Rice growers with small, flooded paddies need seed in straight rows without driving a machine into levelled mud. Broadcast seed is hard to weed, and seed left on top is washed away or eaten. A contractor wants a five-row rice seeding quadcopter that one pilot and one helper can carry to the field edge, fill, fly and clean.

Seed must be set into the mud under the machine's own downwash. All rows are filled where they hang. A blocked row is exchanged at the field edge. Light rain and splashed mud are normal, and must not reach the flight electronics. The pilot must be able to stop rotors and sowing from the transmitter. The chargers on hand take 22.2 V packs.

The maker is a small metalworking and printing shop that builds 30 a year. It cannot pay for injection moulds and has no means of laminating carbon fibre.

| Need | Target or limit |
|---|---|
| Row spacing | 250 mm, adjustable by 10 mm either way |
| Seed load | 8.5 kg coated seed, 1.7 kg a row |
| Mass ready to fly, without seed | 15.8 kg |
| Supply and flight time | 44.4 V, 2.8 kW mean, 0.18 h |
| Greatest lift | at least 1.8 times full weight |
| Sowing rate at 2 m/s, bare rice | 20 to 90 kg/ha |
| Distance between hills at 30 kg/ha | at most 0.2 m |
| Seed placement | within 30 mm of the row's line |
| Span over turning rotors | at most 2.4 m |
| Standing height | at most 0.9 m |
| Clearance under all but the feet, full | at least 50 mm, also if a row loses power |
| Landing | 3 g, full, on four feet |
| Exchange of a row | by hand, no tools |

**Design reasoning**

**1. What the numbers ask**

The parts add up to an estimated 18.1 kg, plus 0.55 kg of cables. With 8.5 kg of seed, take-off is about 27.2 kg, or 267 N.

- Hover, full: 67 N a rotor.
- Landing at 3 g on four feet: 27.2 × 9.81 × 3 / 4 = 200 N a foot.
- Sowing: one row at 2 m/s covers 0.5 m²/s, so 90 kg/ha means 4.5 g/s.

**2. The boom is also the toolbar**

Five rows at 250 mm span 1,000 mm between the outer ones. In an X frame, that needs an extra beam of over a metre. I use a plus: a boom across, a spine fore and aft, rotors 700 mm out, and the rows hung along the boom. The spine crosses 49 mm above the boom, so both tubes run through uncut.

One central hopper loses. A gravity hose to the outer row, 500 mm away, would fall 450 mm at 42 degrees, and the soles are only 490 mm below the boom. So each row has its own 1.8 litre bin.

**3. Rotors large enough for the flight time**

The 762 mm propellers give a span of 1,400 + 762 = 2,162 mm. Neighbouring tips pass 990 − 762 = 228 mm apart. A 610 mm propeller would raise ideal hover power by a quarter: 3.5 kW for 0.18 h takes 630 of the packs' 710 Wh, which leaves too little reserve.

At 67 N the air passes the disc at 7.7 m/s, so ideal power is 515 W. At about 60% efficiency that is 850 W, or 2.6 N·m at 3,100 rpm. The direct-drive motor is rated at 2.6 N·m and peaks at 5.3, so a full hover sits at its rating. It gives 132 N at most.

**4. Aluminium arms and spring legs**

The tubes are 6061, 40 × 1 mm, about as heavy as 40 × 1.8 mm carbon, which the shop cannot make. Landing loads the boom more than lift does. A toe 847 mm out is 683 mm from the outer hub clamp: 200 N × 0.683 m = 137 N·m, and over 1,165 mm³ that is 117 MPa, before the weight of motors and rows relieves it. The spine sees 200 N × 0.492 m = 98 N·m on landing, or 84 MPa, and 132 N × 0.606 m = 80 N·m at full lift.

Arm leads enter through 16 mm holes on the neutral axis. Split clamps hold the tubes, so none is welded or bolted through at the hub.

The legs are 6 mm 7075-T6 strips that act as springs. At 3 g the bend at the knee sees 180 MPa. They sink an estimated 14 mm under full bins.

**5. Metering that does not depend on vibration**

A fluted wheel in each row meters by volume. Its 24 flutes of 0.28 cm³, filled to 80%, give 3.1 g of bare rice a turn. Then 20 to 90 kg/ha needs 19 to 87 rpm, within the gearmotor's 100. At 30 kg/ha the hills lie 0.175 m apart.

The seed column weighs at most 38 × 19 mm × 0.2 m × 0.94 kg/l, or 1.3 N. With friction of 0.5 at 30 mm radius it asks 0.02 N·m. The gearmotor gives 0.35; the rest is for jams, and a sprung flap yields to a trapped grain.

**6. Air, because falling is too slow**

A 0.37 m fall from the meter gives 2.7 m/s, less than the rotor wash. A 40 mm ducted fan at 800 Pa drives 36 m/s through a ring round the seed spout. That ring has 69 mm² against the 14 mm tube's 154, so about 16 m/s goes down the tube. The jet should also draw air in at the spout instead of blowing it back into the bin, which is to be tested.

**7. Tubes that reach the mud, then get out of the way**

The outlets end 693 mm below the boom, 203 mm below the soles. The centre unit hangs 14 mm lower. Fixed tubes would need legs some 280 mm longer and a standing height above 1 m. So each tube turns forward by 90 degrees in an acetal plug, which also shuts the duct.

- The tube's weight asks 21 g × 0.151 m = 0.031 N·m when folded.
- The spring's rate is 13.2 N·mm/rad: 0.062 N·m folded (270 degrees of wind), 0.083 down (360 degrees).
- The servo that lowers it is rated at 0.1 N·m and stalls at 0.3.

**8. Rows that slide off**

A pinched ring grips the boom and carries a shoe. The bin's roof slides onto the shoe by a T-slot. The shoe takes the weight and one thumb screw only stops it sliding. The centre unit hangs under the lower plate, and a 70 mm extension brings its thumb screw within reach. The two are joined with epoxy on the bench: dry, the screw could turn out alone and leave the extension in the roof. The centre bin is filled through a spout on the deck.

**9. Power, wiring and rain**

Two 22.2 V, 16 Ah packs in series give 44.4 V. In parallel they would give only 22.2 V and could feed each other. The speed controllers sit inside the arm tubes, just inboard of the rotor axes, and the tubes take their heat. One 12 V converter feeds five fused row outlets; a 5 V module feeds the flight electronics. The pilot's switch cuts throttles and row supply.

Foam round the deck's window and the spine is meant to keep water from the electronics under the canopy.

**Making, at 30 a year**

- Hub plates (6061): laser-cut flat. Cradles, shelf and shoes (5052): laser-cut and bent, with bend radii of one thickness.
- Legs (7075-T6): laser-cut along the grain, bent at six thicknesses after a trial bend.
- Clamps, motor mounts and hangers (6061): milled as constant outlines; 32 clamp halves are alike.
- Deck and tray (ASA): vacuum formed with 4 degrees of draft, then routed.
- Bins and housings (ASA): filament printed.
- Canopy, roofs, covers, meters and ducts (PA12): powder printed, with openings for the powder; bearing seats are bored afterwards.
- Seed wheels and plugs: machined acetal.
- Bought: motors, propellers, controllers, gearmotors, fans, servos, batteries, radios, sensors, bearings and fasteners.

**Assembly and service**

1. Lay deck, battery sockets, spine and shelf on the upper plate; hang the boom below in its open clamps.
2. Fit spacers and cradles, then the lower plate with its boards, and tighten the boom's clamps through it.
3. Fit filler, posts, hangers and shoes.
4. Add legs, speed controllers, motors and lamps to each arm, then the tray.
5. Fit flight electronics and canopy.
6. Build the row units on the bench; slide them on, tighten the thumb screws and plug them in.
7. Fit propellers and batteries last.

With the tray off, the boards unscrew from below. A broken seed tube is changed by one set screw, reached through a hole in the housing's back.

**Check against the brief**

- Row spacing: met; even spacings of 237 to 276 mm.
- Seed load: met for coated seed. Bare rice is lighter, about 1.05 kg a row.
- Mass without seed: missed; about 18.6 kg against 15.8. The buyer is asked whether that will do with the packs, 4.3 kg, carried apart; if not, frame and row units must lose 2.8 kg.
- Flight time: 2.8 kW × 0.18 h = 504 of 710 Wh. But at the mean weight the shafts ask 3.4 kW × (22.9 / 27.2)^1.5 = 2.6 kW and the fans 0.13, before losses, so 2.8 kW is likely to be exceeded. That too calls for a lower mass; the mean draw is to be tested.
- Lift: 4 × 132 / 267 = 1.98 against 1.8 by catalogue, but not shown: 1.8 needs 3,100 × √1.8 = 4,160 rpm, and 100 KV at 44.4 V gives 4,440 unloaded. The loaded speed must be worked out, and a faster winding chosen if it falls short. On drained packs it is to be tested.
- Sowing rate and hills: met by calculation, at 87 of 100 rpm and 0.175 of 0.2 m, if the flutes fill to 80%; filling with bare and coated seed is to be tested.
- Placement, and seed set into the mud: to be tested under the rotor wash.
- Span: met, 2,162 of 2,400 mm. Standing height: met, about 796 of 900 mm.
- Clearance: 75 mm, about 61 with full bins, against 50; met with the tubes folded. With a dead row it is missed: the spring has only 0.031 N·m to spare, from which it must also turn the dead servo's gears, and wash on an outer tube can take that or more. An empty machine makes less wash. The fold spring must be stronger, and the servo with it, both sized from the torque that folds an outer tube in full wash with the new servo dead. The housing leaves 1.5 mm behind the present servo, so room for a larger one must still be checked.
- Landing: legs and tubes bear 3 g on four feet by calculation: 180 MPa against a yield of about 460, and 117 against 240. The 1 mm tube wall under the leg clamps is to be tested; they press on it with about 2.2 kN (200 N × 0.259 m / 0.024 m). On two feet the legs hold, but the machine may touch the ground, and the boom sees 234 MPa, about its yield; to survive that, it needs a thicker wall.
- Exchange by hand: met. On the centre row, epoxy on half of the thumb screw's 188 mm² of thread, at 10 MPa and 2.5 mm radius, holds 2.4 N·m; fingers on its 20 mm head give about 1.
- Rain: to be tested. The control receiver and the 5 V module lie outside the foam, above a tray that is open round the centre bin; they need sealed covers, not in the model yet.
- Cleaning: not shown; to be tried at the field edge.

Open until the buyer answers: no main contactor, so a battery plug is the final isolator; no seed-flow sensor, so a blocked row must be seen; and four rotors leave no spare if one fails. If that won't do, a contactor, a sensor in each tube or more rotors must be added. The outer bins hang under the rotors, so the helper pulls a battery plug before rows are filled or exchanged, and puts it back when all lids are shut. The plugs sit between the rotors, so the pilot switches the stop on and sees the rotors at rest before the helper steps in, and leaves it on until the helper is out again. A label on each lid, not drawn in the model, and the manual say so. The flight controller is set to keep the machine inside the field's outline. People must stand outside it by the distance a failed machine can travel, which is still to be worked out from the speed and height it can reach before the pilot stops it.

The model that follows has neither a lower mass, nor stronger fold springs and servos, nor the sealed covers yet. These, the safe distance and the buyer's answers hold up its release.

design.py (build123d, millimetres) builds the pieces and their assembly, and ends with product, the parts list, where each made piece names the folder of its shop programs. Its other words: bodies: what moves as one, the first standing still; joins: how the copies of a body hold; joints: a tree, each at 0 in the pose drawn; stops: copies that meet at the end of a range; springs: their two ends; cables: drawn only; order: each copy with the way it comes from, and how far; show: about six seconds of the product at work; yearly: how many are made in a year; spec: the ratings, loads, sizes and flows of such a product; drives: what moves each axis; tools: tool points with their payload; balances: it walks, flies, swims or balances. Part 1 of 4:

FILE: design.py
"""Five-row rice seeding quadcopter.

A boom (x) and a spine (y) cross at the hub and carry four rotors. Five row units hang in a line.
In each, a fluted wheel meters seed from the bin, and a fan shoots it down a tube that folds for landing.
"""

from functools import cache
from math import acos, asin, cos, degrees, radians, sin, tan

from build123d import *


# ---- Arms. Heights on the airframe count from the boom's axis.
ARM = 700  # hub to rotor axis
TUBE_D, TUBE_WALL, TUBE_END = 40, 1, 742  # aluminium, as heavy as a 40 x 1.8 carbon tube
CLAMP_W, CLAMP_H, CLAMP_T, CLAMP_GAP, CLAMP_BOLTS = 56, 23, 8, 1, 48
UPPER_T, PLATE_T = 3, 2
SPINE_UP = 2 * CLAMP_H + UPPER_T
BOOM_CLAMPS, SPINE_CLAMPS = (-160, -38, 38, 160), (-90, -38, 38, 90)
CROSS_PIN_D, CROSS_PIN_L, CROSS_PIN_CLEAR, SPINE_PIN_Y = 4, 10, 4.7, 48  # a spring pin clocks each tube from above, where lift presses it
LEAD_HOLE, BOOM_LEADS, SPINE_LEAD_Y = 16, (-100, 100), -68  # the arm leads enter from the side, on the neutral axis
GROMMET_D, GROMMET_BORE, GROMMET_LIP = 20, 12, 2
M3_CLEAR, M4_CLEAR, M5_CLEAR = 3.4, 4.5, 5.5
TAP_D, TAP_PILOT, TAP_CLEAR = 2.9, 2.3, 3.3  # thread-forming screws in plastic

LEG_T, LEG_R, LEG_SPLAY, LEG_TOE = 6, 36, 16, 56
LEG_TAB_W, LEG_W, LEG_FOOT_W = 60, 36, 20  # under the clamps, below the knee, at the foot
GROUND = -490  # soles of the feet
SIDE_KNEE, END_KNEE = 659, 384
LEG_CLAMPS, LEG_TAB = (-57, -33), -63  # from the knee
LEG_TIE_DOWN = 170

# ---- Hub
UPPER_SIZE, LOWER_SIZE = (336, 266), (336, 236)
SPACER_D, SPACER_AT, POST_AT, SPACER_THREAD = 8, (85, 66), (150, 126), 12
SKIN = 1.5  # wall of deck, tray, canopy and housings
DECK_SIZE, DECK_R, DECK_H, DECK_EDGE = (412, 392), 90, 20, 9
DECK_TOP = CLAMP_H + UPPER_T + SKIN
DECK_WINDOW, DECK_WINDOW_R = (84, 189), 12
DAM, DAM_T, DAM_SEAT = (94, 232), 2.4, SPINE_UP - TUBE_D / 2 - DECK_TOP  # foam round the window, squeezed by canopy and spine
SEAL_W, SEAL_T, SEAL_Y = 77, 5, SPINE_CLAMPS[-1] + CLAMP_T / 2  # foam round the spine, behind the canopy's arches
TRAY_SIZE, TRAY_R, TRAY_H, TRAY_EDGE, TRAY_FLOOR = (386, 366), 77, 74, 10, -56
DRAFT = 4
TRAY_WELL, TRAY_WELL_Y = (130, 272), 4  # the centre bin hangs through it, and slides off forward
BOOM_NOTCH, CABLE_NOTCH = TUBE_D / 2 + 3, 44
INTAKE_Y, INTAKE, INTAKE_SCREWS, INTAKE_DOWN, INTAKE_UP = -152, (26, 13), 38, 9, 5  # QS8 panel sockets
INTAKE_CUT = INTAKE[0] + 0.6, INTAKE[1] + 0.6
INTAKE_ROOT_R = 12  # where the sockets' tabs leave the upper plate
PACK_PLUG_H, PACK_POLES = 26, 13
POST_L = CLAMP_H - TRAY_FLOOR - SKIN
POWER_BOARD, POWER_BOARD_Y = (104, 76), -78
SEED_BOARD, SEED_BOARD_Y = (112, 66), 78
BOARD_T, BOARD_INSET, BOARD_LIFT = 1.6, 4.5, 10  # with the tray off, a board is unscrewed from below and slides out
# Where the leads meet the boards, from each board's middle
POWER_PORTS = {"plus": (22, -29), "link": (0, -29), "minus": (-22, -29), "near": (-52, -20), "far": (52, -20), "left": (-52, -2), "right": (52, -2),
               "converter": (-52, 20), "module": (52, 20), "signals": (-22, 32), "ammeter": (11, -16)}
THROTTLE_PORTS = {"left": (-46, 10.5), "near": (-32.5, 10), "far": (32.5, 10), "right": (46, 10.5)}
FUSES, FUSE_HOLE = [(s * 20, POWER_PORTS["module"][1]) for s in (-1, 1)], 2.7  # two holders for 5 x 20 fuses
AMMETER, AMMETER_X, AMMETER_HOLE, AMMETER_UP = (12, 22, 28), 44, 11, 18  # the current sensor, round the lead that links the packs
SEED_PORTS = {"supply": (-56, 10), "data": (36, 0), **{k: (18 * (k - 2), -22) for k in range(5)}}
CONVERTER, CONVERTER_AT, CONVERTER_SCREWS = (46, 58, 22), (-128, -76), 68
POWER_MODULE, POWER_MODULE_AT = (26, 50, 14), (146, -72)
RECEIVER, RECEIVER_AT = (24, 40, 10), (114, -72)
STUB_AT, STUB_L, STUB_LEAN = (122, -135), 52, 25
SMA_D, SMA_HOLE = 6.35, 6.5  # SMA bulkhead, 1/4-36

# ---- Batteries
BATTERY = (68, 170, 102)
CRADLE_PLAY, CRADLE_H, CRADLE_CORNER = 2, 22, 12
PAD_SIZE, PAD_T, LINER = (46, 22), 5, (40, 12)
STRAP_W, STRAP_T, STRAP_Y = 20, 1.5, 40
BATTERY_LEAD_Z = 84

# ---- Canopy: height above the deck, half width, nose, tail
CANOPY_ROWS = [(DAM_SEAT, 45, -144, 122), (40, 45, -186, 122), (120, 45, -186, 122), (130, 38, -179, 115)]
CANOPY_H, CANOPY_FACET, CANOPY_R = CANOPY_ROWS[-1][0], (20, 26), 10
SHELF_W, SHELF_FROM, SHELF_TO, SHELF_EAR, SHELF_EAR_Y, SHELF_EAR_H = 60, -130, 104, 20, 66, 20
SHELF_Z = SPINE_UP + CLAMP_H
CANOPY_SCREW_Z, CLINCH_HOLE = 14, 4.2  # above the shelf; M3 self-clinching nuts
BEACON_D, BEACON_H, BEACON_Y, BEACON_STUD = 30, 84, -135, 16
BEACON_PAD_D, BEACON_PAD_T = 54, 3  # the roof is thicker under it
PUCK_D, PUCK_H = 54, 20
TELEMETRY_L, CORRECTION_L = 120, 148
ANTENNAS = [((-19, 94), -7), ((19, 94), 7), ((27, -157), 3)]  # place, lean
BUTTON_AT, BUTTON_HOLE = (26, -100), 12
FLIGHT_CONTROLLER, DAMPER_T = (40, 78, 18), 4
GNSS, GNSS_Y = (38, 50, 14), -103
RADIO, RADIO_Y = (34, 46, 14), 76

# ---- Rotors
MOUNT_L, MOUNT_WALL, MOUNT_PAD, MOUNT_PAD_W = 52, 2.5, 27, 38
RING_BORE, RING_SLIT, EAR_W, EAR_H, PINCH_AT = TUBE_D + 0.05, 1.5, 16, 35, 30  # all slit rings
MOUNT_PINCH, MOUNT_SEAT, MOUNT_ACCESS = 12, 21.5, 8
MOTOR_D, MOTOR_H, MOTOR_CIRCLE = 90, 45, 40  # four M4 on a 40 circle
STATOR_D, STATOR_H, STATOR_Z, SLOTS, MAGNETS = 81, 18, 14, 24, 28
MOTOR_BEARING, MOTOR_BEARINGS_Z = (12, 24, 6), (3, 29)  # 6901
MOTOR_LEAD_AT, MOTOR_LEAD_HOLE, MOTOR_LEAD_SLOT = 19, 10, 10.6  # the leads slide in along a slot in the tube's end
PROP_D, PROP_HUB, PROP_T, PROP_PILOT, PROP_CIRCLE = 762, 38, 10, 10, 24  # four M4 on a 24 circle
# radius, chord, thickness, blade angle
BLADE = [(14, 20, 7, 4), (42, 34, 7, 22), (80, 54, 6, 24), (130, 64, 5.5, 18), (200, 58, 4.5, 12),
         (280, 44, 3.2, 9), (340, 30, 2.2, 7), (370, 19, 1.5, 6.5), (PROP_D / 2, 8, 1, 6)]
PLUG_D = TUBE_D - 2 * TUBE_WALL - 0.5  # what slides into the raw tube
ESC_L, ESC_END, ESC_PIN = 76, -8, -17  # from the rotor axis
LAMP_STEM, LAMP_SCREW = 14, 7
SENSOR_X, SENSOR_D, SENSOR_DROP = -400, 32, 92
TIE_X, TIE_W = 395, 4.8
LOOM_X, LOOM_Y, LOOM_R = (84, 375), 42, 7  # where the row cables are tied to the boom
WAVE_T = 0.5

# ---- Row unit. Its heights count from the axis of its hanger's ring.
ROWS, PITCH = 5, 250
CENTRE_DROP = 14
HANGER_T, HANGER_WALL, TONGUE_L, TONGUE_END = 12, 3, 32, -41
SHOE_W, SHOE_T, SHOE_PLAY, SHOE_SCREWS, SHOE_THREAD = 50, 2.5, 0.3, 18, 9  # the unit slides onto it from the front
THUMB_X, THUMB_Z, SHOE_EAR_W, SHOE_EAR_H, INSERT_D, INSERT_L = 17.5, -31.5, 15, 18, 6, 7
CENTRE_BAR, CENTRE_BAR_T, CENTRE_SCREWS, EXTENSION_L = 70, 12, 56, 70
JOINT = -245  # the bin stands on the housing here
TAPER = tan(radians(1))  # lean of the bin's front
GASKET_W, GASKET_T, GASKET_SEAT = 5, 1.5, 1
BIN_FRONT, BIN_R, BIN_EAVE, BIN_H, BIN_WALL = -90, 4, 190, 220, 1.2
BIN_RIM = BIN_EAVE - BIN_WALL
# height above the joint, half width, back
BIN_ROWS = [(GASKET_SEAT, 27.5, 62), (75, 29, 74), (92, 31, 77), (132, 41, 87), (148, 42, 89), (BIN_RIM, 43, 90)]
ROOF_ANGLE, ROOF_W, ROOF_STEP_Y, ROOF_STEP_Z = 30, 82, 18, 197
SLOT_WALL, RIB_Z, RIB_T, RIB_Y = 2, 193, 1.5, 17.25  # under the roof, round the shoe's slot
BUMPER_W, SKIRT = 15, BIN_WALL + 0.2  # the roof's skirt laps over the bin; on the sliding rows it wears a rubber band
HATCH, LID, LID_H, LID_AT = (66, 42), (78, 56), 7, 30
LID_RIM, LID_RIM_T, LID_BAR, BARB, BARB_W = 4.5, 1.2, 30, 0.8, 8
OUTLET, OUTLET_AT = (38, 19), (-3.5, 32)
HOPPER_FRONT, HOPPER_SIDES = 42, 55  # slopes of the bin's floor
BIN_TIE_Z, BIN_TIE_SPAN = (120, 126), 8  # an arched tie between its walls
BIN_SCREWS, BIN_BOSS_D, BIN_BOSS_H = [(x, y) for x in (-20, 20) for y in (-78, 54)], 6.4, 10.5
PORT_X, PORT_Z, FILLER_SLOPE = (-37, -1), (192, 226), 40  # where the filler meets the centre roof
FILLER_AT, FILLER_MOUTH, FILLER_UP, FILLER_KNEE, FILLER_GAP = (-62, 161), (80, 52), 8, 127, 0.7  # on the deck, behind the left battery
FILLER_WALL, FILLER_SCREWS = 1.6, [(-84, POST_AT[1]), (-56, POST_AT[1])]
HOUSING_W, HOUSING_H, HOUSING_FRONT, HOUSING_BACK, HOUSING_R = 87, 156, -92, 62, 3
HOUSING_TOP, BEAM_Y, BEAM_T = 1.8, 48, 4.5  # its top, and a beam under the bin's rear screws
TUNNEL_W = 18
COVER_PLAY, COVER_RIM, COVER_SCREW_Y, COVER_SCREWS_Z = 0.4, 5, 7, (-52, -145)
INLET_AT, INLET_R, INLET_CUT, SCREEN_T = (-20, -66), 52, (112, 118), 1  # the crescent: a circle less a larger one
SOCKET_AT, SOCKET_D = (29, -93), 12  # GX12
ROW_BOARD, ROW_BOARD_Z, ROW_BOARD_LIFT = (72, 62), -94, 8
ROW_PORTS = {"supply": (-28, 6), "gearmotor": (12, 24), "fan": (-17, 24), "servo": (-28, -14)}

# ---- Meter: z along the wheel's shaft toward the gearmotor, y up. All of it
WHEEL_AT = (2.5, OUTLET_AT[1], -287)
WHEEL_D, WHEEL_W, WHEEL_PLAY, FILL_GAP, GUARD_GAP = 60, 18.8, 0.4, 1, 7
FLUTES, FLUTE_W, FLUTE_DEPTH = 24, 5, 3.6
WHEEL_SPOKES, WHEEL_SPOKE_W, WHEEL_HUB_D, WHEEL_RIM_D = 5, 3, 14, 48
CHAMBER = WHEEL_W / 2 + WHEEL_PLAY
METER_WALL, METER_TOP, METER_BOTTOM, METER_LEFT, METER_RIGHT, METER_MOUTH = 2, 39.9, -38, -44, 38.8, (-19, 14)
METER_SCREWS, METER_BOLTS, METER_PEGS = [(-38, 34), (33, -27)], [(34.5, 27), (-36, -29)], [(-38, 20), (25, -34)]
METER_FEET, PEG_D, PEG_HOLE = [(-28, 28), (28, -14)], 3, 3.3
BEARING, BEARING_Z = (8, 16, 5), CHAMBER + 3  # 688
BEARING_SEAT = BEARING[1] + 0.05  # the bearing is bonded in
FELT_D, FELT_T, FELT_SEAT = 13, 2, 1.6
SHAFT_D, SHAFT_FLAT, SHAFT_END, SHAFT_COLLAR = 7.99, 7.2, -21, 10
SHAFT_HEAD, SHAFT_HEAD_Z, SOCKET_FLOOR, SET_SCREW_Z = 13, (23, 39.5), 25, 32
CLIP_GROOVE, CLIP_D, CLIP_T = 6, 12, 0.7  # DIN 6799
GEARMOTOR_Z, GEARMOTOR_PLATE_T = 47, 2.5
GEARMOTOR_D = 37  # gearbox diameter
GEARMOTOR_GEARS = 24  # gearbox length
GEARMOTOR_CAN = 34.5  # motor diameter
GEARMOTOR_CAN_L = 30.8  # motor length behind the gearbox
GEARMOTOR_OFF = 7  # shaft from the gearbox's middle
GEARMOTOR_SHAFT = 6  # shaft diameter
GEARMOTOR_FLAT = 5.5  # shaft over its flat
GEARMOTOR_SHAFT_L = 21  # shaft's end from the front
GEARMOTOR_FLAT_L = 12  # length of the flat
GEARMOTOR_BOSS = 12  # boss round the shaft, diameter
GEARMOTOR_BOSS_H = 6  # boss height
GEARMOTOR_RING = 31  # circle of the six M3 threads, diameter
GEARMOTOR_ENCODER = 13  # length of the encoder, 0 without
GEARMOTOR_POSTS = [(-24, 7), (24, 7), (0, -19)]
BRUSH_ANGLE, BRUSH_ROOT, BRUSH_END, BRUSH_W = 50, 40, 47, 5
FLAP_AT, FLAP_BACK, FLAP_TOP, FLAP_HEEL, FLAP_SWING = (-36, -14), -35, 7.5, -38.5, 10
FLAP_PIN_D, FLAP_PIN_L = 3, 24
SPRING_D, SPRING_WIRE, SPRING_L, SPRING_FREE, SPRING_SEAT = 5, 0.4, 8, 13, -42

# ---- Duct and guide tube, from the axis of the fold; only FOLD_AT and GUIDE_TIP count from the axis of the hanger's ring
FOLD_AT = (0, 42, -384.5)
GUIDE_D, GUIDE_BORE, GUIDE_TIP, GUIDE_SEAT = 16, 14, -693, 6
TUBE_SCREW_HOLE = 3.1  # the tip of a set screw keeps the tube in its swivel
SWIVEL_D, SWIVEL_L, SLEEVE_WALL, SWIVEL_PLAY = 24, 27, 2, 0.2
ARBOR_D, ARBOR_L, TANG_SLOT, TANG_DEPTH = 13, 20, 1.2, 4  # carries the fold spring
FOLD_WIRE, FOLD_COIL, FOLD_TURNS, FOLD_PITCH, FOLD_WOUND = 1, 16, 14, 1.1, 360  # mean diameter; degrees of wind with the tube down
FOLD_SPRING_X, FOLD_LEG, FOLD_ANCHOR, TANG_L, TANG_R = -15.5, 30, 26, 11, 1.5
HORN_L, HORN_W, HORN_T, HORN_HUB, HORN_SOCKET, HORN_FLOOR, HORN_SLOT = 20, 5, 2, 7, 2.5, 0.8, 3.8
SPOUT_BORE, SPOUT_LIP, SPOUT_TIP, NOZZLE_D, PLENUM_D, PLENUM_Z = GUIDE_BORE, 0.8, 19, 18.2, 32, (27, 38)
FAN_AT, FAN_D, FAN_BORE, FAN_L, FAN_SOCKET, FAN_EARS = (0, -50, 35), 43, 40.4, 36, 10, 53
DUCT_SCREWS, DUCT_FEET = [(-12, 20), (12, 20)], (0, 39)
SERVO_L, SERVO_W, SERVO_AXIS, SERVO_UP, SERVO_DOWN = 22.8, 12.2, 6.1, 6.8, 15.9
SERVO_COLLAR, SERVO_COLLAR_H, SERVO_EAR_T, SERVO_EARS, SERVO_SPLINE = 11.6, 4, 2.5, (-19.2, 8.6), 4.8
SERVO_X = SWIVEL_L / 2 + 0.3 + SERVO_COLLAR_H + SERVO_UP  # underside of its ears
SERVO_TIP = SERVO_UP + SERVO_COLLAR_H + 3
FAN_ESC, FAN_ESC_AT = (30, 16, 6), (-20, -72)

BOOM_Z = CENTRE_DROP - GUIDE_TIP  # in flight, the centre tube's outlet is the lowest point
CUT, KEEP = Mode.SUBTRACT, Mode.INTERSECT
UP, DOWN, RIGHT, LEFT, BACK, FRONT = (0, 0, 1), (0, 0, -1), (1, 0, 0), (-1, 0, 0), (0, 1, 0), (0, -1, 0)


# ======== Features that many pieces use


def rod(d, start, end, mode=Mode.ADD):
    """A round boss, or with CUT a hole, from one point to another."""
    way = Vector(end) - Vector(start)
    add(Solid.make_cylinder(d / 2, way.length, Plane(start, z_dir=way)), mode=mode)


def studs(d, z0, z1, places=((0, 0),), mode=Mode.ADD):
    """Round bosses or holes along z."""
    with Locations(*[(x, y, (z0 + z1) / 2) for x, y in places]):
        Cylinder(d / 2, abs(z1 - z0), mode=mode)


def block(xs, ys, zs, mode=Mode.ADD):
    """A square block or pocket between pairs of faces."""
    with Locations((sum(xs) / 2, sum(ys) / 2, sum(zs) / 2)):
        Box(*(abs(b - a) for a, b in (xs, ys, zs)), mode=mode)


def turned(points, mode=Mode.ADD):
    """A profile of (radius, z) revolved about z."""
    with BuildSketch(Plane.XZ) as profile:
        Polygon(*points, align=None)
    revolve(profile.sketch, Axis.Z, mode=mode)


def window(xs, ys, radius, mode=CUT):
    """A rounded rectangle in a sketch."""
    with Locations((sum(xs) / 2, sum(ys) / 2)):
        RectangleRounded(abs(xs[1] - xs[0]), abs(ys[1] - ys[0]), radius, mode=mode)


def section(z, xs, ys, radius):
    """A level, rounded section for a loft."""
    with BuildSketch(Plane.XY.offset(z)) as level:
        window(xs, ys, radius, Mode.ADD)
    return level.sketch


def flange(plane, width, height, t):
    """A flange bent up at a radius of one thickness. The bend starts at the plane's origin and turns from its x to its y."""
    with BuildSketch(plane) as side:
        with Locations((0, 2 * t)):
            Circle(2 * t)
            Circle(t, mode=CUT)
        Rectangle(2 * t, 2 * t, align=(Align.MIN, Align.MIN), mode=KEEP)
        with Locations((t, 2 * t)):
            Rectangle(t, height - 2 * t, align=(Align.MIN, Align.MIN))
    extrude(side.sketch, width / 2, both=True)


def polar(radius, angle):
    return radius * cos(radians(angle)), radius * sin(radians(angle))


def around(radius, count, start=0):
    return [polar(radius, start + 360 * k / count) for k in range(count)]


def corners(x, y):
    return [(-x, -y), (x, -y), (-x, y), (x, y)]


def board_holes(size, y=0):
    return [(u, y + v) for u, v in corners(size[0] / 2 - BOARD_INSET, size[1] / 2 - BOARD_INSET)]


def facing(point, way):
    """A place whose z points the given way."""
    return Plane(point, z_dir=way).location


BOOM_BOLTS = [(x, s * CLAMP_BOLTS / 2) for x in BOOM_CLAMPS for s in (-1, 1)]
SPINE_BOLTS = [(s * CLAMP_BOLTS / 2, y) for y in SPINE_CLAMPS for s in (-1, 1)]
HUB_BOARD_HOLES = board_holes(POWER_BOARD, POWER_BOARD_Y) + board_holes(SEED_BOARD, SEED_BOARD_Y)
CONVERTER_HOLES = [(CONVERTER_AT[0], CONVERTER_AT[1] + s * CONVERTER_SCREWS / 2) for s in (-1, 1)]
CENTRE_HOLES = [(0, s * CENTRE_SCREWS / 2) for s in (-1, 1)]
INTAKES = [(s * SPACER_AT[0], INTAKE_Y) for s in (-1, 1)]
INTAKE_HOLES = [(x + s * INTAKE_SCREWS / 2, y) for x, y in INTAKES for s in (-1, 1)]
MOTOR_HOLES, PROP_HOLES = around(MOTOR_CIRCLE / 2, 4, 45), around(PROP_CIRCLE / 2, 4, 45)
GEARMOTOR_HOLES = [(x, y + GEARMOTOR_OFF) for x, y in around(GEARMOTOR_RING / 2, 3, 90)]
CRADLE_FLAT = (BATTERY[0] / 2 + CRADLE_PLAY - SKIN, BATTERY[1] / 2 + CRADLE_PLAY - SKIN)  # where its bends start
SHELF_EAR_X = CANOPY_ROWS[0][1] - SKIN - 0.1
ROOF = Plane((0, BIN_FRONT, BIN_EAVE), RIGHT, (0, -sin(radians(ROOF_ANGLE)), cos(radians(ROOF_ANGLE))))
HOUSING_INSIDE = HOUSING_BACK - SKIN
METER_BACK = WHEEL_AT[1] - HOUSING_INSIDE
CLIP_Z = -BEARING_Z - BEARING[2] - 0.1
LEG_HOLES = [(x, s * CLAMP_BOLTS / 2) for x in LEG_CLAMPS for s in (-1, 1)]
LEG_BEND, LEG_MEAN_R = 90 - LEG_SPLAY, LEG_R + LEG_T / 2
LEG_SETBACK = LEG_MEAN_R * tan(radians(LEG_BEND / 2))
SHOE_HOLES = [(0, s * SHOE_SCREWS / 2) for s in (-1, 1)]
THUMB_SEAT = ROOF_STEP_Y + SHOE_T


# ======== Airframe


def arm_holes(lead_holes):
    """Drilled holes of a through tube that lies along x: (place on the axis, way out, diameter)."""
    ends = [hole for s in (-1, 1) for hole in (
        (s * (ARM + ESC_PIN), (0, s, 0), M4_CLEAR),
        (s * (TUBE_END - LAMP_SCREW), DOWN, M3_CLEAR))]
    return ends + lead_holes


BOOM_HOLES = arm_holes([(0, UP, CROSS_PIN_CLEAR), *[(x, FRONT, LEAD_HOLE) for x in BOOM_LEADS]])
SPINE_HOLES = arm_holes([(SPINE_PIN_Y, UP, CROSS_PIN_CLEAR), *[(SPINE_LEAD_Y, side, LEAD_HOLE) for side in (FRONT, BACK)]])


def through_tube(holes):
    with BuildPart() as tube:
        with BuildSketch(Plane.YZ):
            Circle(TUBE_D / 2)
            Circle(TUBE_D / 2 - TUBE_WALL, mode=CUT)
        extrude(amount=TUBE_END, both=True)
        for x, way, d in holes:
            rod(d, (x, 0, 0), Vector(x, 0, 0) + Vector(way) * TUBE_D, CUT)
        with BuildSketch():
            with Locations((-TUBE_END, 0), (TUBE_END, 0)):
                SlotCenterToCenter(2 * (TUBE_END - ARM - MOTOR_LEAD_AT), MOTOR_LEAD_SLOT)
        extrude(amount=TUBE_D, mode=CUT)
    return tube.part


def make_boom():
    return through_tube(BOOM_HOLES)


def make_spine():
    return through_tube(SPINE_HOLES)


def clamp_outline():
    with BuildSketch() as outline:
        with Locations((0, CLAMP_GAP / 2)):
            Rectangle(CLAMP_W, CLAMP_H - CLAMP_GAP / 2, align=(Align.CENTER, Align.MIN))
        fillet(outline.vertices(), 1)
        Circle(TUBE_D / 2, mode=CUT)
    return outline.sketch


def make_clamp_half():
    """Two of these and two bolts squeeze a tube; the gap between them stays open."""
    with BuildPart() as half:
        extrude(clamp_outline(), CLAMP_T / 2, both=True)
        for s in (-1, 1):
            rod(M4_CLEAR, (s * CLAMP_BOLTS / 2, 0, 0), (s * CLAMP_BOLTS / 2, CLAMP_H, 0), CUT)
    return half.part


def leg_height(tube_z):
    """From the middle of the tab to the middle of the foot."""
    return tube_z - CLAMP_H - LEG_T - GROUND


def leg_section(plane, width):
    with BuildSketch(plane) as strip:
        Rectangle(width, LEG_T)
    return strip.sketch


def leg(height):
    """A flat spring leg that narrows toward its foot; the origin is the knee, on the tab's top face."""
    ankle, middle = height * tan(radians(LEG_SPLAY)), -LEG_T / 2
    knee = []
    for k in range(7):
        c, s = polar(1, LEG_BEND * k / 6)
        plane = Plane((LEG_MEAN_R * s - LEG_SETBACK, 0, middle + LEG_MEAN_R * (c - 1)), BACK, (c, 0, -s))
        knee.append(leg_section(plane, LEG_TAB_W + (LEG_W - LEG_TAB_W) * k / 6))
    heel = ankle + LEG_SETBACK
    shank_end = leg_section(Plane((heel - LEG_MEAN_R * s, 0, middle - height + LEG_MEAN_R * (1 - c)), BACK, (c, 0, -s)), LEG_FOOT_W)
    with BuildPart() as strip:
        with BuildSketch():
            with Locations((LEG_TAB, 0)):
                Rectangle(-LEG_TAB - LEG_SETBACK, LEG_TAB_W, align=(Align.MIN, Align.CENTER))
            fillet(vertices().group_by(Axis.X)[0], 4)
            with Locations(*LEG_HOLES):
                Circle(M4_CLEAR / 2, mode=CUT)
        extrude(amount=-LEG_T)
        loft(knee)
        loft([knee[-1], shank_end], ruled=True)
        revolve(shank_end, Axis((heel, 0, middle - height + LEG_MEAN_R), FRONT), LEG_BEND)
        with BuildSketch(Plane.XY.offset(-height)):
            with Locations((heel, 0)):
                Rectangle(LEG_TOE - LEG_SETBACK, LEG_FOOT_W, align=(Align.MIN, Align.CENTER))
            fillet(vertices().group_by(Axis.X)[-1], 8)
        extrude(amount=-LEG_T)
    return strip.part


def make_side_leg():
    return leg(leg_height(0))


def make_end_leg():
    return leg(leg_height(SPINE_UP))


def upper_outline():
    with BuildSketch() as outline:
        RectangleRounded(*UPPER_SIZE, 12)
        for x, y in INTAKES:  # tabs take the push on the battery plugs
            window((x - 25, x + 25), (y - 12, -POST_AT[1]), 5, Mode.ADD)
        fillet([v for v in outline.vertices() if abs(v.Y + UPPER_SIZE[1] / 2) < 0.1 and abs(v.X) < POST_AT[0]], INTAKE_ROOT_R)
        for s in (-1, 1):
            window((s * 46, s * 154), (-59, 59), 12)
            window((-18, 18), (s * 46, s * 83), 8)
            for t in (-1, 1):
                window((s * 46, s * 156), (t * 73, t * 119), 12)
                window((s * 26, s * 42), (t * 50, t * 78), 7)  # leads to spine and shelf
        window((-34, 34), (100, 123), 8)  # the other end is solid: it carries the tabs to the spine's clamp
        with Locations(*BOOM_BOLTS, *SPINE_BOLTS, *corners(*SPACER_AT), *corners(*POST_AT)):
            Circle(M4_CLEAR / 2, mode=CUT)
        with Locations(*INTAKE_HOLES, *FILLER_SCREWS):
            Circle(M3_CLEAR / 2, mode=CUT)
        with Locations(*INTAKES):
            RectangleRounded(*INTAKE_CUT, 2.3, mode=CUT)
    return outline.sketch


def make_upper_plate():
    with BuildPart() as plate:
        extrude(upper_outline(), UPPER_T)
        studs(CROSS_PIN_D, 0, UPPER_T, mode=CUT)
    return plate.part


def lower_outline():
    with BuildSketch() as outline:
        RectangleRounded(*LOWER_SIZE, 12)
        window((AMMETER_X - 7, AMMETER_X + 7), (INTAKE_Y - 12, -100), 3, Mode.ADD)
        window((-40, 40), (80, 150), 12)  # the filler passes here
        for s in (-1, 1):
            window((s * 50, s * 150), (-34, 34), 12)  # leads cross under the boom
            window((s * 96, s * 200), (46, 150), 12)
            window((-40, 40), (s * 46, s * 108), 12)
            for t in (-1, 1):
                window((s * 59, s * 77), (t * 46, t * 108), 8)
        with Locations(*BOOM_BOLTS, *corners(*SPACER_AT), *CENTRE_HOLES):
            Circle(M4_CLEAR / 2, mode=CUT)
        with Locations(*HUB_BOARD_HOLES, *CONVERTER_HOLES):
            Circle(M3_CLEAR / 2, mode=CUT)
        fillet([v for v in outline.vertices() if v.Y > 40 and (abs(v.X) > LOWER_SIZE[0] / 2 - 0.1 or v.Y > LOWER_SIZE[1] / 2 - 0.1)], 5)
    return outline.sketch


def make_lower_plate():
    with BuildPart() as plate:
        extrude(lower_outline(), PLATE_T)
    return plate.part


def pillar(length):
    with BuildPart() as bar:
        studs(SPACER_D, 0, length)
        chamfer(bar.edges().filter_by(GeomType.CIRCLE), 0.4)
        studs(4, 0, SPACER_THREAD, mode=CUT)  # M4
        studs(4, length - SPACER_THREAD, length, mode=CUT)
        studs(3.3, 0, SPACER_THREAD + 3, mode=CUT)
        studs(3.3, length - SPACER_THREAD - 3, length, mode=CUT)
    return bar.part


def make_spacer():
    return pillar(2 * CLAMP_H)


def make_post():
    return pillar(POST_L)


def dish(size, radius, height, edge, inset=0):
    """The body of a vacuum-formed dish that stands on z = 0, or with an inset the room in it."""
    grow = height * tan(radians(DRAFT))
    rows = [(inset, inset * tan(radians(DRAFT)) - inset), (height, grow - inset)]
    with BuildPart() as body:
        loft([section(z, (-size[0] / 2 - g, size[0] / 2 + g), (-size[1] / 2 - g, size[1] / 2 + g), radius + g) for z, g in rows], ruled=True)
        fillet(body.edges().group_by(Axis.Z)[0], edge - inset)
    return body.part


DECK_DISH, TRAY_DISH = (DECK_SIZE, DECK_R, DECK_H, DECK_EDGE), (TRAY_SIZE, TRAY_R, TRAY_H, TRAY_EDGE)
# The deck is built lying on its top, turned over about y. Holes: (diameter, places)
DECK_HOLES = [(M4_CLEAR, corners(*SPACER_AT) + corners(*POST_AT)), (10, BOOM_BOLTS[:2] + BOOM_BOLTS[-2:]), (M3_CLEAR, INTAKE_HOLES + [(-x, y) for x, y in FILLER_SCREWS])]
TRAY_HOLES = [(M4_CLEAR, corners(*POST_AT)), (SMA_HOLE, [STUB_AT])]
# Openings: (middle, size, corner radius)
DECK_OPENINGS = [((0, 0), DECK_WINDOW, DECK_WINDOW_R), *[(at, INTAKE_CUT, 2.3) for at in INTAKES],
                 ((-FILLER_AT[0], FILLER_AT[1]), (FILLER_MOUTH[0] + 0.8, FILLER_MOUTH[1] + 0.8), 6.4)]
TRAY_OPENINGS = [((0, TRAY_WELL_Y), TRAY_WELL, 20)]
DECK_NOTCH = (-BOOM_NOTCH, BOOM_NOTCH), DECK_TOP - BOOM_NOTCH  # across, floor
TRAY_NOTCH = (-BOOM_NOTCH, CABLE_NOTCH), -TRAY_FLOOR - BOOM_NOTCH
NOTCH_R = 4


def formed_shell(shape, holes, openings, notch):
    with BuildPart() as shell:
        add(dish(*shape))
        add(dish(*shape, SKIN), mode=CUT)
        with BuildSketch():
            for at, size, radius in openings:
                with Locations(at):
                    RectangleRounded(*size, radius)
        extrude(amount=SKIN, mode=CUT)
        for d, places in holes:
            studs(d, 0, SKIN, places, CUT)
        with BuildSketch(Plane.YZ):
            window(notch[0], (notch[1], shape[2] + 10), NOTCH_R, Mode.ADD)
        extrude(amount=shape[0][0], both=True, mode=CUT)
    return shell.part


def make_deck():
    return formed_shell(DECK_DISH, DECK_HOLES, DECK_OPENINGS, DECK_NOTCH)


def make_tray():
    return formed_shell(TRAY_DISH, TRAY_HOLES, TRAY_OPENINGS, TRAY_NOTCH)


def make_canopy_gasket():
    """Self-adhesive foam, drawn as cut: a dam that keeps the deck's water from the window."""
    with BuildPart() as gasket:
        with BuildSketch():
            RectangleRounded(*DAM, DECK_WINDOW_R)
            RectangleRounded(*DECK_WINDOW, DECK_WINDOW_R, mode=CUT)
        extrude(amount=DAM_T)
    return gasket.part


def make_spine_seal():
    """Self-adhesive foam on the outer clamps, drawn as cut. It sheds what blows in at an arch or runs along the spine."""
    with BuildPart() as seal:
        with BuildSketch():
            window((-SEAL_W / 2, SEAL_W / 2), (DECK_TOP + (DAM_SEAT + DAM_T) / 2 - SPINE_UP, CLAMP_H), 1, Mode.ADD)
            Circle(TUBE_D / 2 - 1, mode=CUT)
            Rectangle(16, TUBE_D, align=(Align.CENTER, Align.MAX), mode=CUT)
        extrude(amount=SEAL_T)
    return seal.part


def cradle_floor():
    with BuildSketch() as floor:
        Rectangle(2 * CRADLE_FLAT[0], 2 * CRADLE_FLAT[1])
        chamfer(floor.vertices(), CRADLE_CORNER)
        with Locations((0, -SPACER_AT[1]), (0, SPACER_AT[1])):
            Circle(M4_CLEAR / 2, mode=CUT)
        RectangleRounded(50, 104, 10, mode=CUT)
    return floor.sketch


def make_cradle():
    """Holds a battery on four sides. The straps pass through its side flanges and under the battery."""
    (x, y), c = CRADLE_FLAT, CRADLE_CORNER
    with BuildPart() as cradle:
        extrude(cradle_floor(), SKIN)
        for s in (-1, 1):
            flange(Plane((s * x, 0, 0), (s, 0, 0), (0, -s, 0)), 2 * (y - c), CRADLE_H, SKIN)
            flange(Plane((0, s * y, 0), (0, s, 0), (s, 0, 0)), 2 * (x - c), CRADLE_H, SKIN)
        for s, v in corners(1, STRAP_Y):
            block((s * (x - 2), s * (x + 5)), (v - STRAP_W / 2 - 1, v + STRAP_W / 2 + 1), (0, SKIN + PAD_T), CUT)
    return cradle.part


def make_battery_pad():
    with BuildPart() as pad:
        with BuildSketch():
            RectangleRounded(*PAD_SIZE, 3)
            Circle(5, mode=CUT)
        extrude(amount=PAD_T)
    return pad.part


def make_battery_liner():
    with BuildPart() as liner:
        with BuildSketch():
            RectangleRounded(*LINER, 3)
        extrude(amount=CRADLE_PLAY)
    return liner.part


def shelf_outline(ear):
    """The shelf's floor, with four ears that reach out to the given x."""
    with BuildSketch() as outline:
        window((-SHELF_W / 2, SHELF_W / 2), (SHELF_FROM, SHELF_TO), 5, Mode.ADD)
        with Locations((0, -SHELF_EAR_Y), (0, SHELF_EAR_Y)):
            Rectangle(2 * ear, SHELF_EAR)
        fillet([v for v in outline.vertices() if abs(abs(v.X) - SHELF_W / 2) < 0.01 and abs(abs(v.Y) - SHELF_EAR_Y) < SHELF_EAR], 3)
        with Locations(*SPINE_BOLTS):
            Circle(M4_CLEAR / 2, mode=CUT)
        for ys in ((-120, -96), (-82, -46), (-23, 23), (60, 92)):
            window((-11, 11), ys, 5)
    return outline.sketch


def make_shelf():
    start = SHELF_EAR_X - 2 * PLATE_T
    with BuildPart() as shelf:
        extrude(shelf_outline(start), PLATE_T)
        studs(CROSS_PIN_D, 0, PLATE_T, [(0, SPINE_PIN_Y)], CUT)
        for s, y in corners(1, SHELF_EAR_Y):
            flange(Plane((s * start, y, 0), (s, 0, 0), (0, -s, 0)), SHELF_EAR, SHELF_EAR_H, PLATE_T)
            rod(CLINCH_HOLE, (s * start, y, CANOPY_SCREW_Z), (s * SHELF_EAR_X, y, CANOPY_SCREW_Z), CUT)
    return shelf.part


def make_damping_pad():
    with BuildPart() as pad:
        with BuildSketch():
            RectangleRounded(FLIGHT_CONTROLLER[0] - 4, FLIGHT_CONTROLLER[1] - 8, 4)
            RectangleRounded(FLIGHT_CONTROLLER[0] - 22, FLIGHT_CONTROLLER[1] - 30, 4, mode=CUT)
        extrude(amount=DAMPER_T)
    return pad.part


def canopy_section(z, half, nose, tail, inset):
    w, y0, y1, (a, b) = half - inset, nose + inset, tail - inset, CANOPY_FACET
    with BuildSketch(Plane.XY.offset(z)) as level:
        Polygon((w - a, y0), (w, y0 + b), (w, y1 - b), (w - a, y1), (a - w, y1), (-w, y1 - b), (-w, y0 + b), (a - w, y0), align=None)
        fillet(level.vertices(), CANOPY_R - inset)
    return level.sketch


def make_canopy():
    """Covers the flight electronics and carries beacon, antennas and arming button."""
    chin, *middle, top = CANOPY_ROWS
    room = [(chin[0], chin[1], chin[2] + 1, chin[3]), *middle, (top[0] - SKIN, top[1] + 0.5, top[2] - 0.5, top[3] + 0.5)]
    screw_z = SHELF_Z + CANOPY_SCREW_Z - DECK_TOP
    with BuildPart() as canopy:
        loft([canopy_section(*row, 0) for row in CANOPY_ROWS], ruled=True)
        loft([canopy_section(*row, SKIN) for row in room], ruled=True, mode=CUT)
        with BuildSketch(Plane.XZ):  # arches over the spine
            with Locations((0, SPINE_UP - DECK_TOP - TUBE_D / 2)):
                SlotCenterToCenter(TUBE_D, TUBE_D + 2, rotation=90)
        extrude(amount=250, both=True, mode=CUT)
        for s, t in corners(1, 1):  # ribs that meet the spine's seals
            y = t * (SEAL_Y + 1)
            block((s * (SEAL_W / 2 - 0.5), s * (chin[1] - SKIN / 2)), (y, y + t * SKIN), (DAM_SEAT, SHELF_Z - DECK_TOP))
        studs(BEACON_PAD_D, CANOPY_H - BEACON_PAD_T, CANOPY_H, [(0, BEACON_Y)])
        for d, places in ((BEACON_STUD + 0.4, [(0, BEACON_Y)]), (SMA_HOLE + 0.2, [at for at, _ in ANTENNAS]), (BUTTON_HOLE + 0.4, [BUTTON_AT])):
            studs(d, CANOPY_H - BEACON_PAD_T, CANOPY_H, places, CUT)
        for y in (-SHELF_EAR_Y, SHELF_EAR_Y):
            rod(M3_CLEAR, (-50, y, screw_z), (50, y, screw_z), CUT)
    return canopy.part


def mount_outline():
    r = TUBE_D / 2 + MOUNT_WALL
    with BuildSketch() as outline:
        with BuildLine():
            Polyline((-r, 0), (-r, 8), (-MOUNT_PAD_W / 2, MOUNT_PAD), (MOUNT_PAD_W / 2, MOUNT_PAD), (r, 8), (r, 0))
            ThreePointArc((r, 0), (0, -r), (-r, 0))
        make_face()
        Rectangle(EAR_W, EAR_H, align=(Align.CENTER, Align.MAX))
        fillet([v for v in outline.vertices() if abs(abs(v.X) - EAR_W / 2) < 0.01 and v.Y > -r], 5.5)
        fillet([v for v in outline.vertices() if v.Y < 0.1 - EAR_H or v.Y > MOUNT_PAD - 0.1], 1)
    return outline.sketch


def pinch(side, places):
    """Slits a ring through its ears, which point up (1) or down (-1), and holes them for M4 screws from +x."""
    block((-RING_SLIT / 2, RING_SLIT / 2), (0, side * EAR_H), (-MOUNT_L, MOUNT_L), CUT)
    for z in places:
        rod(M4_CLEAR, (0, side * PINCH_AT, z), (EAR_W / 2, side * PINCH_AT, z), CUT)
        rod(4, (0, side * PINCH_AT, z), (-EAR_W / 2, side * PINCH_AT, z), CUT)


def make_motor_mount():
    """A slit ring with a pad; z runs outward along the arm. The motor's screws go in through the ring's underside."""
    with BuildPart() as mount:
        extrude(mount_outline(), MOUNT_L / 2, both=True)
        h, r = MOUNT_L / 2, RING_BORE / 2
        turned([(0, -h), (r + 0.5, -h), (r, 0.5 - h), (r, h - 0.5), (r + 0.5, h), (0, h)], CUT)
        pinch(-1, (-MOUNT_PINCH, MOUNT_PINCH))
        for x, z in MOTOR_HOLES:
            rod(MOUNT_ACCESS, (x, -EAR_H, z), (x, MOUNT_SEAT, z), CUT)
            rod(M4_CLEAR, (x, 0, z), (x, MOUNT_PAD, z), CUT)
        rod(MOTOR_LEAD_HOLE, (0, 0, MOTOR_LEAD_AT), (0, MOUNT_PAD, MOTOR_LEAD_AT), CUT)
        rod(M4_CLEAR, (0, 0, ESC_PIN), (TUBE_D, 0, ESC_PIN), CUT)
    return mount.part


def make_propeller_washer():
    with BuildPart() as washer:
        with BuildSketch():
            Circle(PROP_HUB / 2 - 1)
            Circle(PROP_PILOT / 2, mode=CUT)
            with Locations(*PROP_HOLES):
                Circle(M4_CLEAR / 2, mode=CUT)
        extrude(amount=PLATE_T)
    return washer.part


def board(size):
    with BuildPart() as laminate:
        with BuildSketch():
            RectangleRounded(*size, 3)
            with Locations(*board_holes(size)):
                Circle(1.6, mode=CUT)
        extrude(amount=BOARD_T)
    return laminate.part


def make_distribution_board():
    with BuildPart() as laminate:
        add(board(POWER_BOARD))
        studs(FUSE_HOLE, 0, BOARD_T, FUSES, CUT)
    return laminate.part


def make_seeding_board():
    return board(SEED_BOARD)


def make_row_board():
    return board(ROW_BOARD)


# ======== Row unit


def hanger_outline():
    r = TUBE_D / 2 + HANGER_WALL
    with BuildSketch() as outline:
        Circle(r)
        Rectangle(EAR_W, EAR_H, align=(Align.CENTER, Align.MIN))
        Rectangle(TONGUE_L, -TONGUE_END, align=(Align.CENTER, Align.MAX))
        fillet([v for v in outline.vertices() if 10 < abs(v.Y) < r], 4.5)
        fillet([v for v in outline.vertices() if abs(v.Y) > EAR_H - 0.1], 1.5)
    return outline.sketch


def shoe_threads(end):
    """Two M4 holes in a tongue's underside, which lies at y = end."""
    for _, x in SHOE_HOLES:
        rod(4, (x, end, 0), (x, end + SHOE_THREAD, 0), CUT)
        rod(3.3, (x, end, 0), (x, end + SHOE_THREAD + 3, 0), CUT)


def make_hanger():
    """A slit ring on the boom (along z) with a tongue that carries the shoe."""
    with BuildPart() as hanger:
        extrude(hanger_outline(), HANGER_T / 2, both=True)
        h, r = HANGER_T / 2, RING_BORE / 2
        turned([(0, -h), (r + 0.5, -h), (r, 0.5 - h), (r, h - 0.5), (r + 0.5, h), (0, h)], CUT)
        pinch(1, (0,))
        shoe_threads(TONGUE_END)
    return hanger.part


CENTRE_TOP = CENTRE_DROP - CLAMP_H - PLATE_T  # the lower plate's underside, seen from the centre unit


def centre_hanger_outline():
    with BuildSketch() as outline:
        Rectangle(CENTRE_BAR, CENTRE_BAR_T - 3, align=(Align.CENTER, Align.MAX))
        Rectangle(TONGUE_L, CENTRE_TOP - TONGUE_END, align=(Align.CENTER, Align.MAX))
        fillet([v for v in outline.vertices() if abs(abs(v.X) - TONGUE_L / 2) < 0.01 and v.Y > -CENTRE_BAR_T], 4.5)
        fillet([v for v in outline.vertices() if abs(v.X) > CENTRE_BAR / 2 - 0.1 or v.Y < TONGUE_END - CENTRE_TOP + 0.1], 1.5)
    return outline.sketch


def make_centre_hanger():
    """The same tongue on a bar that is screwed under the lower plate."""
    with BuildPart() as hanger:
        extrude(centre_hanger_outline(), HANGER_T / 2, both=True)
        for _, x in CENTRE_HOLES:
            rod(4, (x, 0, 0), (x, -CENTRE_BAR_T, 0), CUT)  # M4
        shoe_threads(TONGUE_END - CENTRE_TOP)
    return hanger.part


SHOE_BEND = ROOF_STEP_Y - SHOE_T


def shoe_floor():
    with BuildSketch() as floor:
        with Locations((0, -TONGUE_L / 2)):
            Rectangle(SHOE_W, TONGUE_L / 2 + SHOE_BEND, align=(Align.CENTER, Align.MIN))
        fillet(floor.vertices().group_by(Axis.Y)[0], 4)  # they lead it into the slot
        with Locations(*SHOE_HOLES):
            Circle(M4_CLEAR / 2, mode=CUT)
    return floor.sketch


def make_shoe():
    """Screwed under a tongue. The roof hangs on its two wings, and the thumb screw draws the roof against its ear."""
    z = THUMB_Z - TONGUE_END + SHOE_T
    with BuildPart() as shoe:
        extrude(shoe_floor(), SHOE_T)
        flange(Plane((THUMB_X, SHOE_BEND, 0), BACK, RIGHT), SHOE_EAR_W, SHOE_EAR_H, SHOE_T)
        rod(M5_CLEAR, (THUMB_X, ROOF_STEP_Y, z), (THUMB_X, THUMB_SEAT, z), CUT)
    return shoe.part


def outlet(grow=0):
    """The bin's outlet as x and y ranges."""
    return [(at - size / 2 - grow, at + size / 2 + grow) for at, size in zip(OUTLET_AT, OUTLET)]


def bin_body(inset):
    """The funnel, or with an inset the room in it."""
    rows = [(BIN_ROWS[0][0] + inset, *BIN_ROWS[0][1:]), *BIN_ROWS[1:]]
    with BuildPart() as body:
        loft([section(z, (inset - w, w - inset), (BIN_FRONT + (BIN_RIM - z) * TAPER + inset, back - inset), BIN_R - inset) for z, w, back in rows], ruled=True)
        fillet(body.edges().group_by(Axis.Z)[0], 2.3 - inset)
    return body.part


def hopper(wall):
    """The room above the bin's sloping floor, with so much wall round it."""
    floor = GASKET_SEAT + BIN_WALL

    def slope(start, s, angle):
        foot = start + s * wall / sin(radians(angle))
        return [(foot, -1), (foot, floor), (foot + s * BIN_H / tan(radians(angle)), floor + BIN_H)][::s]

    with BuildPart() as body:
        for plane, (near, far), angle, mode in zip((Plane.XZ, Plane.YZ), outlet(), (HOPPER_SIDES, HOPPER_FRONT), (Mode.ADD, KEEP)):
            with BuildSketch(plane):
                Polygon(*slope(far, 1, HOPPER_SIDES), *slope(near, -1, angle), align=None)
            extrude(amount=100, both=True, mode=mode)
    return body.part


def make_bin():
    """1.8 litres. Its floor slopes to the outlet from wall to wall, and the hollow under that is open below.
    It stands on four pads, which set how far the gasket is squeezed."""
    (low, high), w = BIN_TIE_Z, BIN_ROWS[-1][1]
    side = [(BIN_TIE_SPAN / 2, low), (w, low - w + BIN_TIE_SPAN / 2), (w, high)]
    with BuildPart() as above:
        add(bin_body(BIN_WALL))
        add(hopper(0), mode=KEEP)
        with BuildSketch(Plane.XZ):
            Polygon(*side, *[(-x, z) for x, z in reversed(side)], align=None)
        extrude(amount=BIN_WALL / 2, both=True, mode=CUT)
    with BuildPart() as below:
        add(bin_body(BIN_WALL))
        add(hopper(BIN_WALL), mode=CUT)
    with BuildPart() as shell:
        add(bin_body(0))
        add([above.part, below.part], mode=CUT)
        for xs, ys in (((-22, 22), (-71, 14)), ((-14, 14), (48, 58))):
            extrude(section(0, xs, ys, 4), GASKET_SEAT + BIN_WALL, mode=CUT)
        studs(BIN_BOSS_D, 0, BIN_BOSS_H, BIN_SCREWS)
        studs(TAP_PILOT, 0, BIN_BOSS_H - 1.5, BIN_SCREWS, CUT)
        block(*outlet(), (0, GASKET_SEAT + BIN_WALL), CUT)
    return shell.part


def roof_body(inset):
    """Skirt, shoulder and roof: a slope for the hatch, a flat under the boom, a step and a low rear."""
    (_, w, back), slope = BIN_ROWS[-1], tan(radians(ROOF_ANGLE))
    eave, top, step = BIN_EAVE - inset / cos(radians(ROOF_ANGLE)), BIN_H - inset, ROOF_STEP_Y - inset

    def ring(z, out, half=w):
        return section(z, (-half - out, half + out), (BIN_FRONT - out, back + out), BIN_R + out)

    with BuildPart() as body:
        loft([ring(BIN_RIM - 1, -inset), ring(BIN_H, -inset - 0.5, ROOF_W / 2 + 0.5)], ruled=True)
        with BuildSketch(Plane.YZ):
            Polygon((BIN_FRONT - 10, BIN_RIM - 10), (back, BIN_RIM - 10), (back, BIN_EAVE + 0.5 - inset), (step, ROOF_STEP_Z - inset), (step, top),
                    (BIN_FRONT + (top - eave) / slope, top), (BIN_FRONT - 10, eave - 10 * slope), align=None)
        extrude(amount=50, both=True, mode=KEEP)
        extrude(ring(BIN_EAVE - BUMPER_W, SKIRT - inset), BUMPER_W - inset)
    return body.part


def shoe_slot(wall):
    """A T-slot, open to the rear, for tongue, shoe and screw heads; with so much wall round it."""
    lip, ys = TONGUE_END - JOINT, (-TONGUE_L / 2 - 0.5 - wall, ROOF_STEP_Y)
    floor = lip - SHOE_T - SHOE_PLAY
    with BuildPart() as slot:
        for width, low, high in ((HANGER_T, lip - 1, BIN_H), (SHOE_W, floor, lip), (8, floor - 2.4, lip - 1)):
            half = width / 2 + SHOE_PLAY + wall
            block((-half, half), ys, (low - wall, high + wall))
    return slot.part


def hatch():
    (y, z), run = polar(LID_AT, ROOF_ANGLE), HATCH[1] * cos(radians(ROOF_ANGLE))
    with BuildPart() as opening:
        extrude(section(BIN_RIM, (-HATCH[0] / 2, HATCH[0] / 2), (BIN_FRONT + y - run / 2, BIN_FRONT + y + run / 2), 4), 2 * z + 5)
    return opening.part

@cache
def make_bin_roof():
    """Two ribs carry the unit's weight, and a knock on its housing, from the slot to the walls."""
    lip, z = TONGUE_END - JOINT, THUMB_Z - JOINT
    with BuildPart() as room:
        add(roof_body(BIN_WALL))
        add(shoe_slot(SLOT_WALL), mode=CUT)
        for y in (-RIB_Y, RIB_Y):
            block((-ROOF_W, ROOF_W), (y - RIB_T / 2, y + RIB_T / 2), (RIB_Z, BIN_H), CUT)
        block((HANGER_T / 2, THUMB_X + INSERT_D), (ROOF_STEP_Y - 13, ROOF_STEP_Y), (lip, BIN_H), CUT)
    with BuildPart() as roof:
        add(roof_body(0))
        add(room.part, mode=CUT)
        add(shoe_slot(0), mode=CUT)
        with BuildSketch(Plane.YZ):  # leads the shoe in, and clears the bend of its ear
            Polygon((ROOF_STEP_Y - SHOE_T, lip), (ROOF_STEP_Y, lip), (ROOF_STEP_Y, lip + SHOE_T), align=None)
        extrude(amount=SHOE_W / 2 + SHOE_PLAY, both=True, mode=CUT)
        add(hatch(), mode=CUT)
        rod(INSERT_D, (THUMB_X, ROOF_STEP_Y, z), (THUMB_X, ROOF_STEP_Y - 11, z), CUT)
    return roof.part


def make_centre_roof():
    """The same roof with a hood at the rear, into which the filler pours."""
    back, slope, (x0, x1), (low, high) = BIN_ROWS[-1][2], tan(radians(FILLER_SLOPE)), PORT_X, PORT_Z

    def wedge(top, bottom, end, wall):
        with BuildSketch(Plane.YZ.offset(x0 - wall)) as side:
            Polygon((end, bottom), (end, top), (end - (top - bottom) / slope, bottom), align=None)
        return extrude(side.sketch, x1 - x0 + 2 * wall, RIGHT, mode=Mode.PRIVATE)

    with BuildPart() as hood:
        add(wedge(high + BIN_WALL / cos(radians(FILLER_SLOPE)), BIN_EAVE, back, BIN_WALL))
        add(roof_body(BIN_WALL / 2), mode=CUT)
    with BuildPart() as roof:
        add(make_bin_roof())
        add(hood.part)
        add(wedge(high - 2 * BIN_WALL * slope, BIN_RIM, back - 2 * BIN_WALL, 0), mode=CUT)
        add(wedge(high, low, back, 0), mode=CUT)
    return roof.part


def filler_sections(wall):
    """From the centre roof's port up to the mouth, in the airframe's heights, with so much wall round the way."""
    start, (c, s), (x, y) = BIN_ROWS[-1][2] + FILLER_GAP, polar(1, FILLER_SLOPE), FILLER_AT
    middle, half, grow = sum(PORT_Z) / 2 + JOINT - CENTRE_DROP, (PORT_Z[1] - PORT_Z[0]) / 2, wall - 1
    planes = Plane((0, start, middle), RIGHT, BACK), Plane((0, FILLER_KNEE, middle + (FILLER_KNEE - start) * s / c), RIGHT, (0, c, s))
    rows = [plane * section(0, (PORT_X[0] - grow, PORT_X[1] + grow), (-h, h), 2 + wall) for plane, h in zip(planes, (half + grow, (half + grow) * c))]
    u, v = [size / 2 + wall - FILLER_WALL for size in FILLER_MOUTH]
    return rows + [section(z, (x - u, x + u), (y - v, y + v), 6 + wall - FILLER_WALL)
                   for z in (DECK_TOP - SKIN, DECK_TOP + FILLER_UP - BIN_WALL * (not wall))]


def make_filler():
    """Fills the centre bin from the deck, where it hangs. Its mouth takes the same lid as the roofs."""
    top = DECK_TOP + FILLER_UP
    with BuildPart() as filler:
        loft(filler_sections(FILLER_WALL), ruled=True)
        for x, y in FILLER_SCREWS:
            studs(7, CLAMP_H - 10, CLAMP_H, [(x, y)])
            block((x - 1.5, x + 1.5), (y, FILLER_AT[1]), (CLAMP_H - 7, CLAMP_H))
        loft(filler_sections(0), ruled=True, mode=CUT)
        with BuildSketch(Plane.XY.offset(top)):
            with Locations(FILLER_AT):
                RectangleRounded(*HATCH, 4)
        extrude(amount=-BIN_WALL, mode=CUT)
        studs(TAP_PILOT, CLAMP_H - 9, CLAMP_H, FILLER_SCREWS, CUT)
    return filler.part


def make_lid():
    """Lies on the roof with its rim in the hatch. Two spring bars of the rim snap under the roof, with ramps that let go at the front lip."""
    x, y, catch = HATCH[0] / 2 - 0.2, HATCH[1] / 2 - 1.2, 0.1 - BIN_WALL
    barb = [(x - 0.5, catch), (x, catch), (x + BARB, catch - BARB), (x + BARB, catch - BARB - 0.4), (x, -LID_RIM), (x - 0.5, -LID_RIM)]
    with BuildPart() as lid:
        with BuildSketch():
            RectangleRounded(*LID, 6)
        extrude(amount=LID_H)
        fillet(lid.edges().group_by(Axis.Z)[-1], 3)
        with BuildSketch():
            RectangleRounded(LID[0] - 2 * SKIN, LID[1] - 2 * SKIN, 6 - SKIN)
        extrude(amount=LID_H - SKIN, mode=CUT)
        block((-14, 14), (-LID[1] / 2 - 3, 1 - LID[1] / 2), (2, 4.5))
        with BuildSketch(Plane.XY.offset(-LID_RIM)):
            RectangleRounded(2 * x, 2 * y, 5)
            RectangleRounded(2 * (x - LID_RIM_T), 2 * (y - LID_RIM_T), 5 - LID_RIM_T, mode=CUT)
        extrude(amount=LID_RIM + LID_H - SKIN)
        block((-x - 1, x + 1), (-LID_BAR / 2, LID_BAR / 2), (0.5, LID_H - SKIN), CUT)
        with BuildSketch(Plane.XZ):
            for s in (-1, 1):
                Polygon(*[(s * u, z) for u, z in barb][::-s], align=None)
        extrude(amount=BARB_W / 2, both=True)
    return lid.part


def make_gasket():
    """Self-adhesive foam, drawn as cut; the bin's screws squeeze it by a third."""
    with BuildPart() as gasket:
        with BuildSketch():
            RectangleRounded(OUTLET[0] + 2 * GASKET_W, OUTLET[1] + 2 * GASKET_W, 3)
            RectangleRounded(*OUTLET, 1, mode=CUT)
        extrude(amount=GASKET_T)
    return gasket.part


def crescent(inset):
    """The air inlet: x toward the rear, y up."""
    shift, radius = INLET_CUT
    with BuildSketch() as shape:
        Circle(INLET_R - inset)
        with Locations((-shift, 0)):
            Circle(radius + inset, mode=CUT)
        fillet([v for v in shape.vertices() if abs(v.Y) > 1], 8 - inset)
    return shape.sketch


INLET = Plane((-HOUSING_W / 2, *INLET_AT), BACK, RIGHT)
FAN_ESC_SEAT = Plane((HOUSING_W / 2 - SKIN, *FAN_ESC_AT), BACK, LEFT)
TUNNEL_Z = FOLD_AT[2] - JOINT
METER_BOLTS_AT = [(WHEEL_AT[0] + x, WHEEL_AT[2] + y - JOINT) for x, y in METER_BOLTS]
DUCT_SCREWS_AT = [(x, TUNNEL_Z + z) for x, z in DUCT_SCREWS]


def tunnel(width, z, mode=Mode.ADD):
    """The arch in which the folded tube lies, with its axis at the height z."""
    with Locations((0, z - 20)):
        SlotCenterToCenter(40, width, rotation=90, mode=mode)
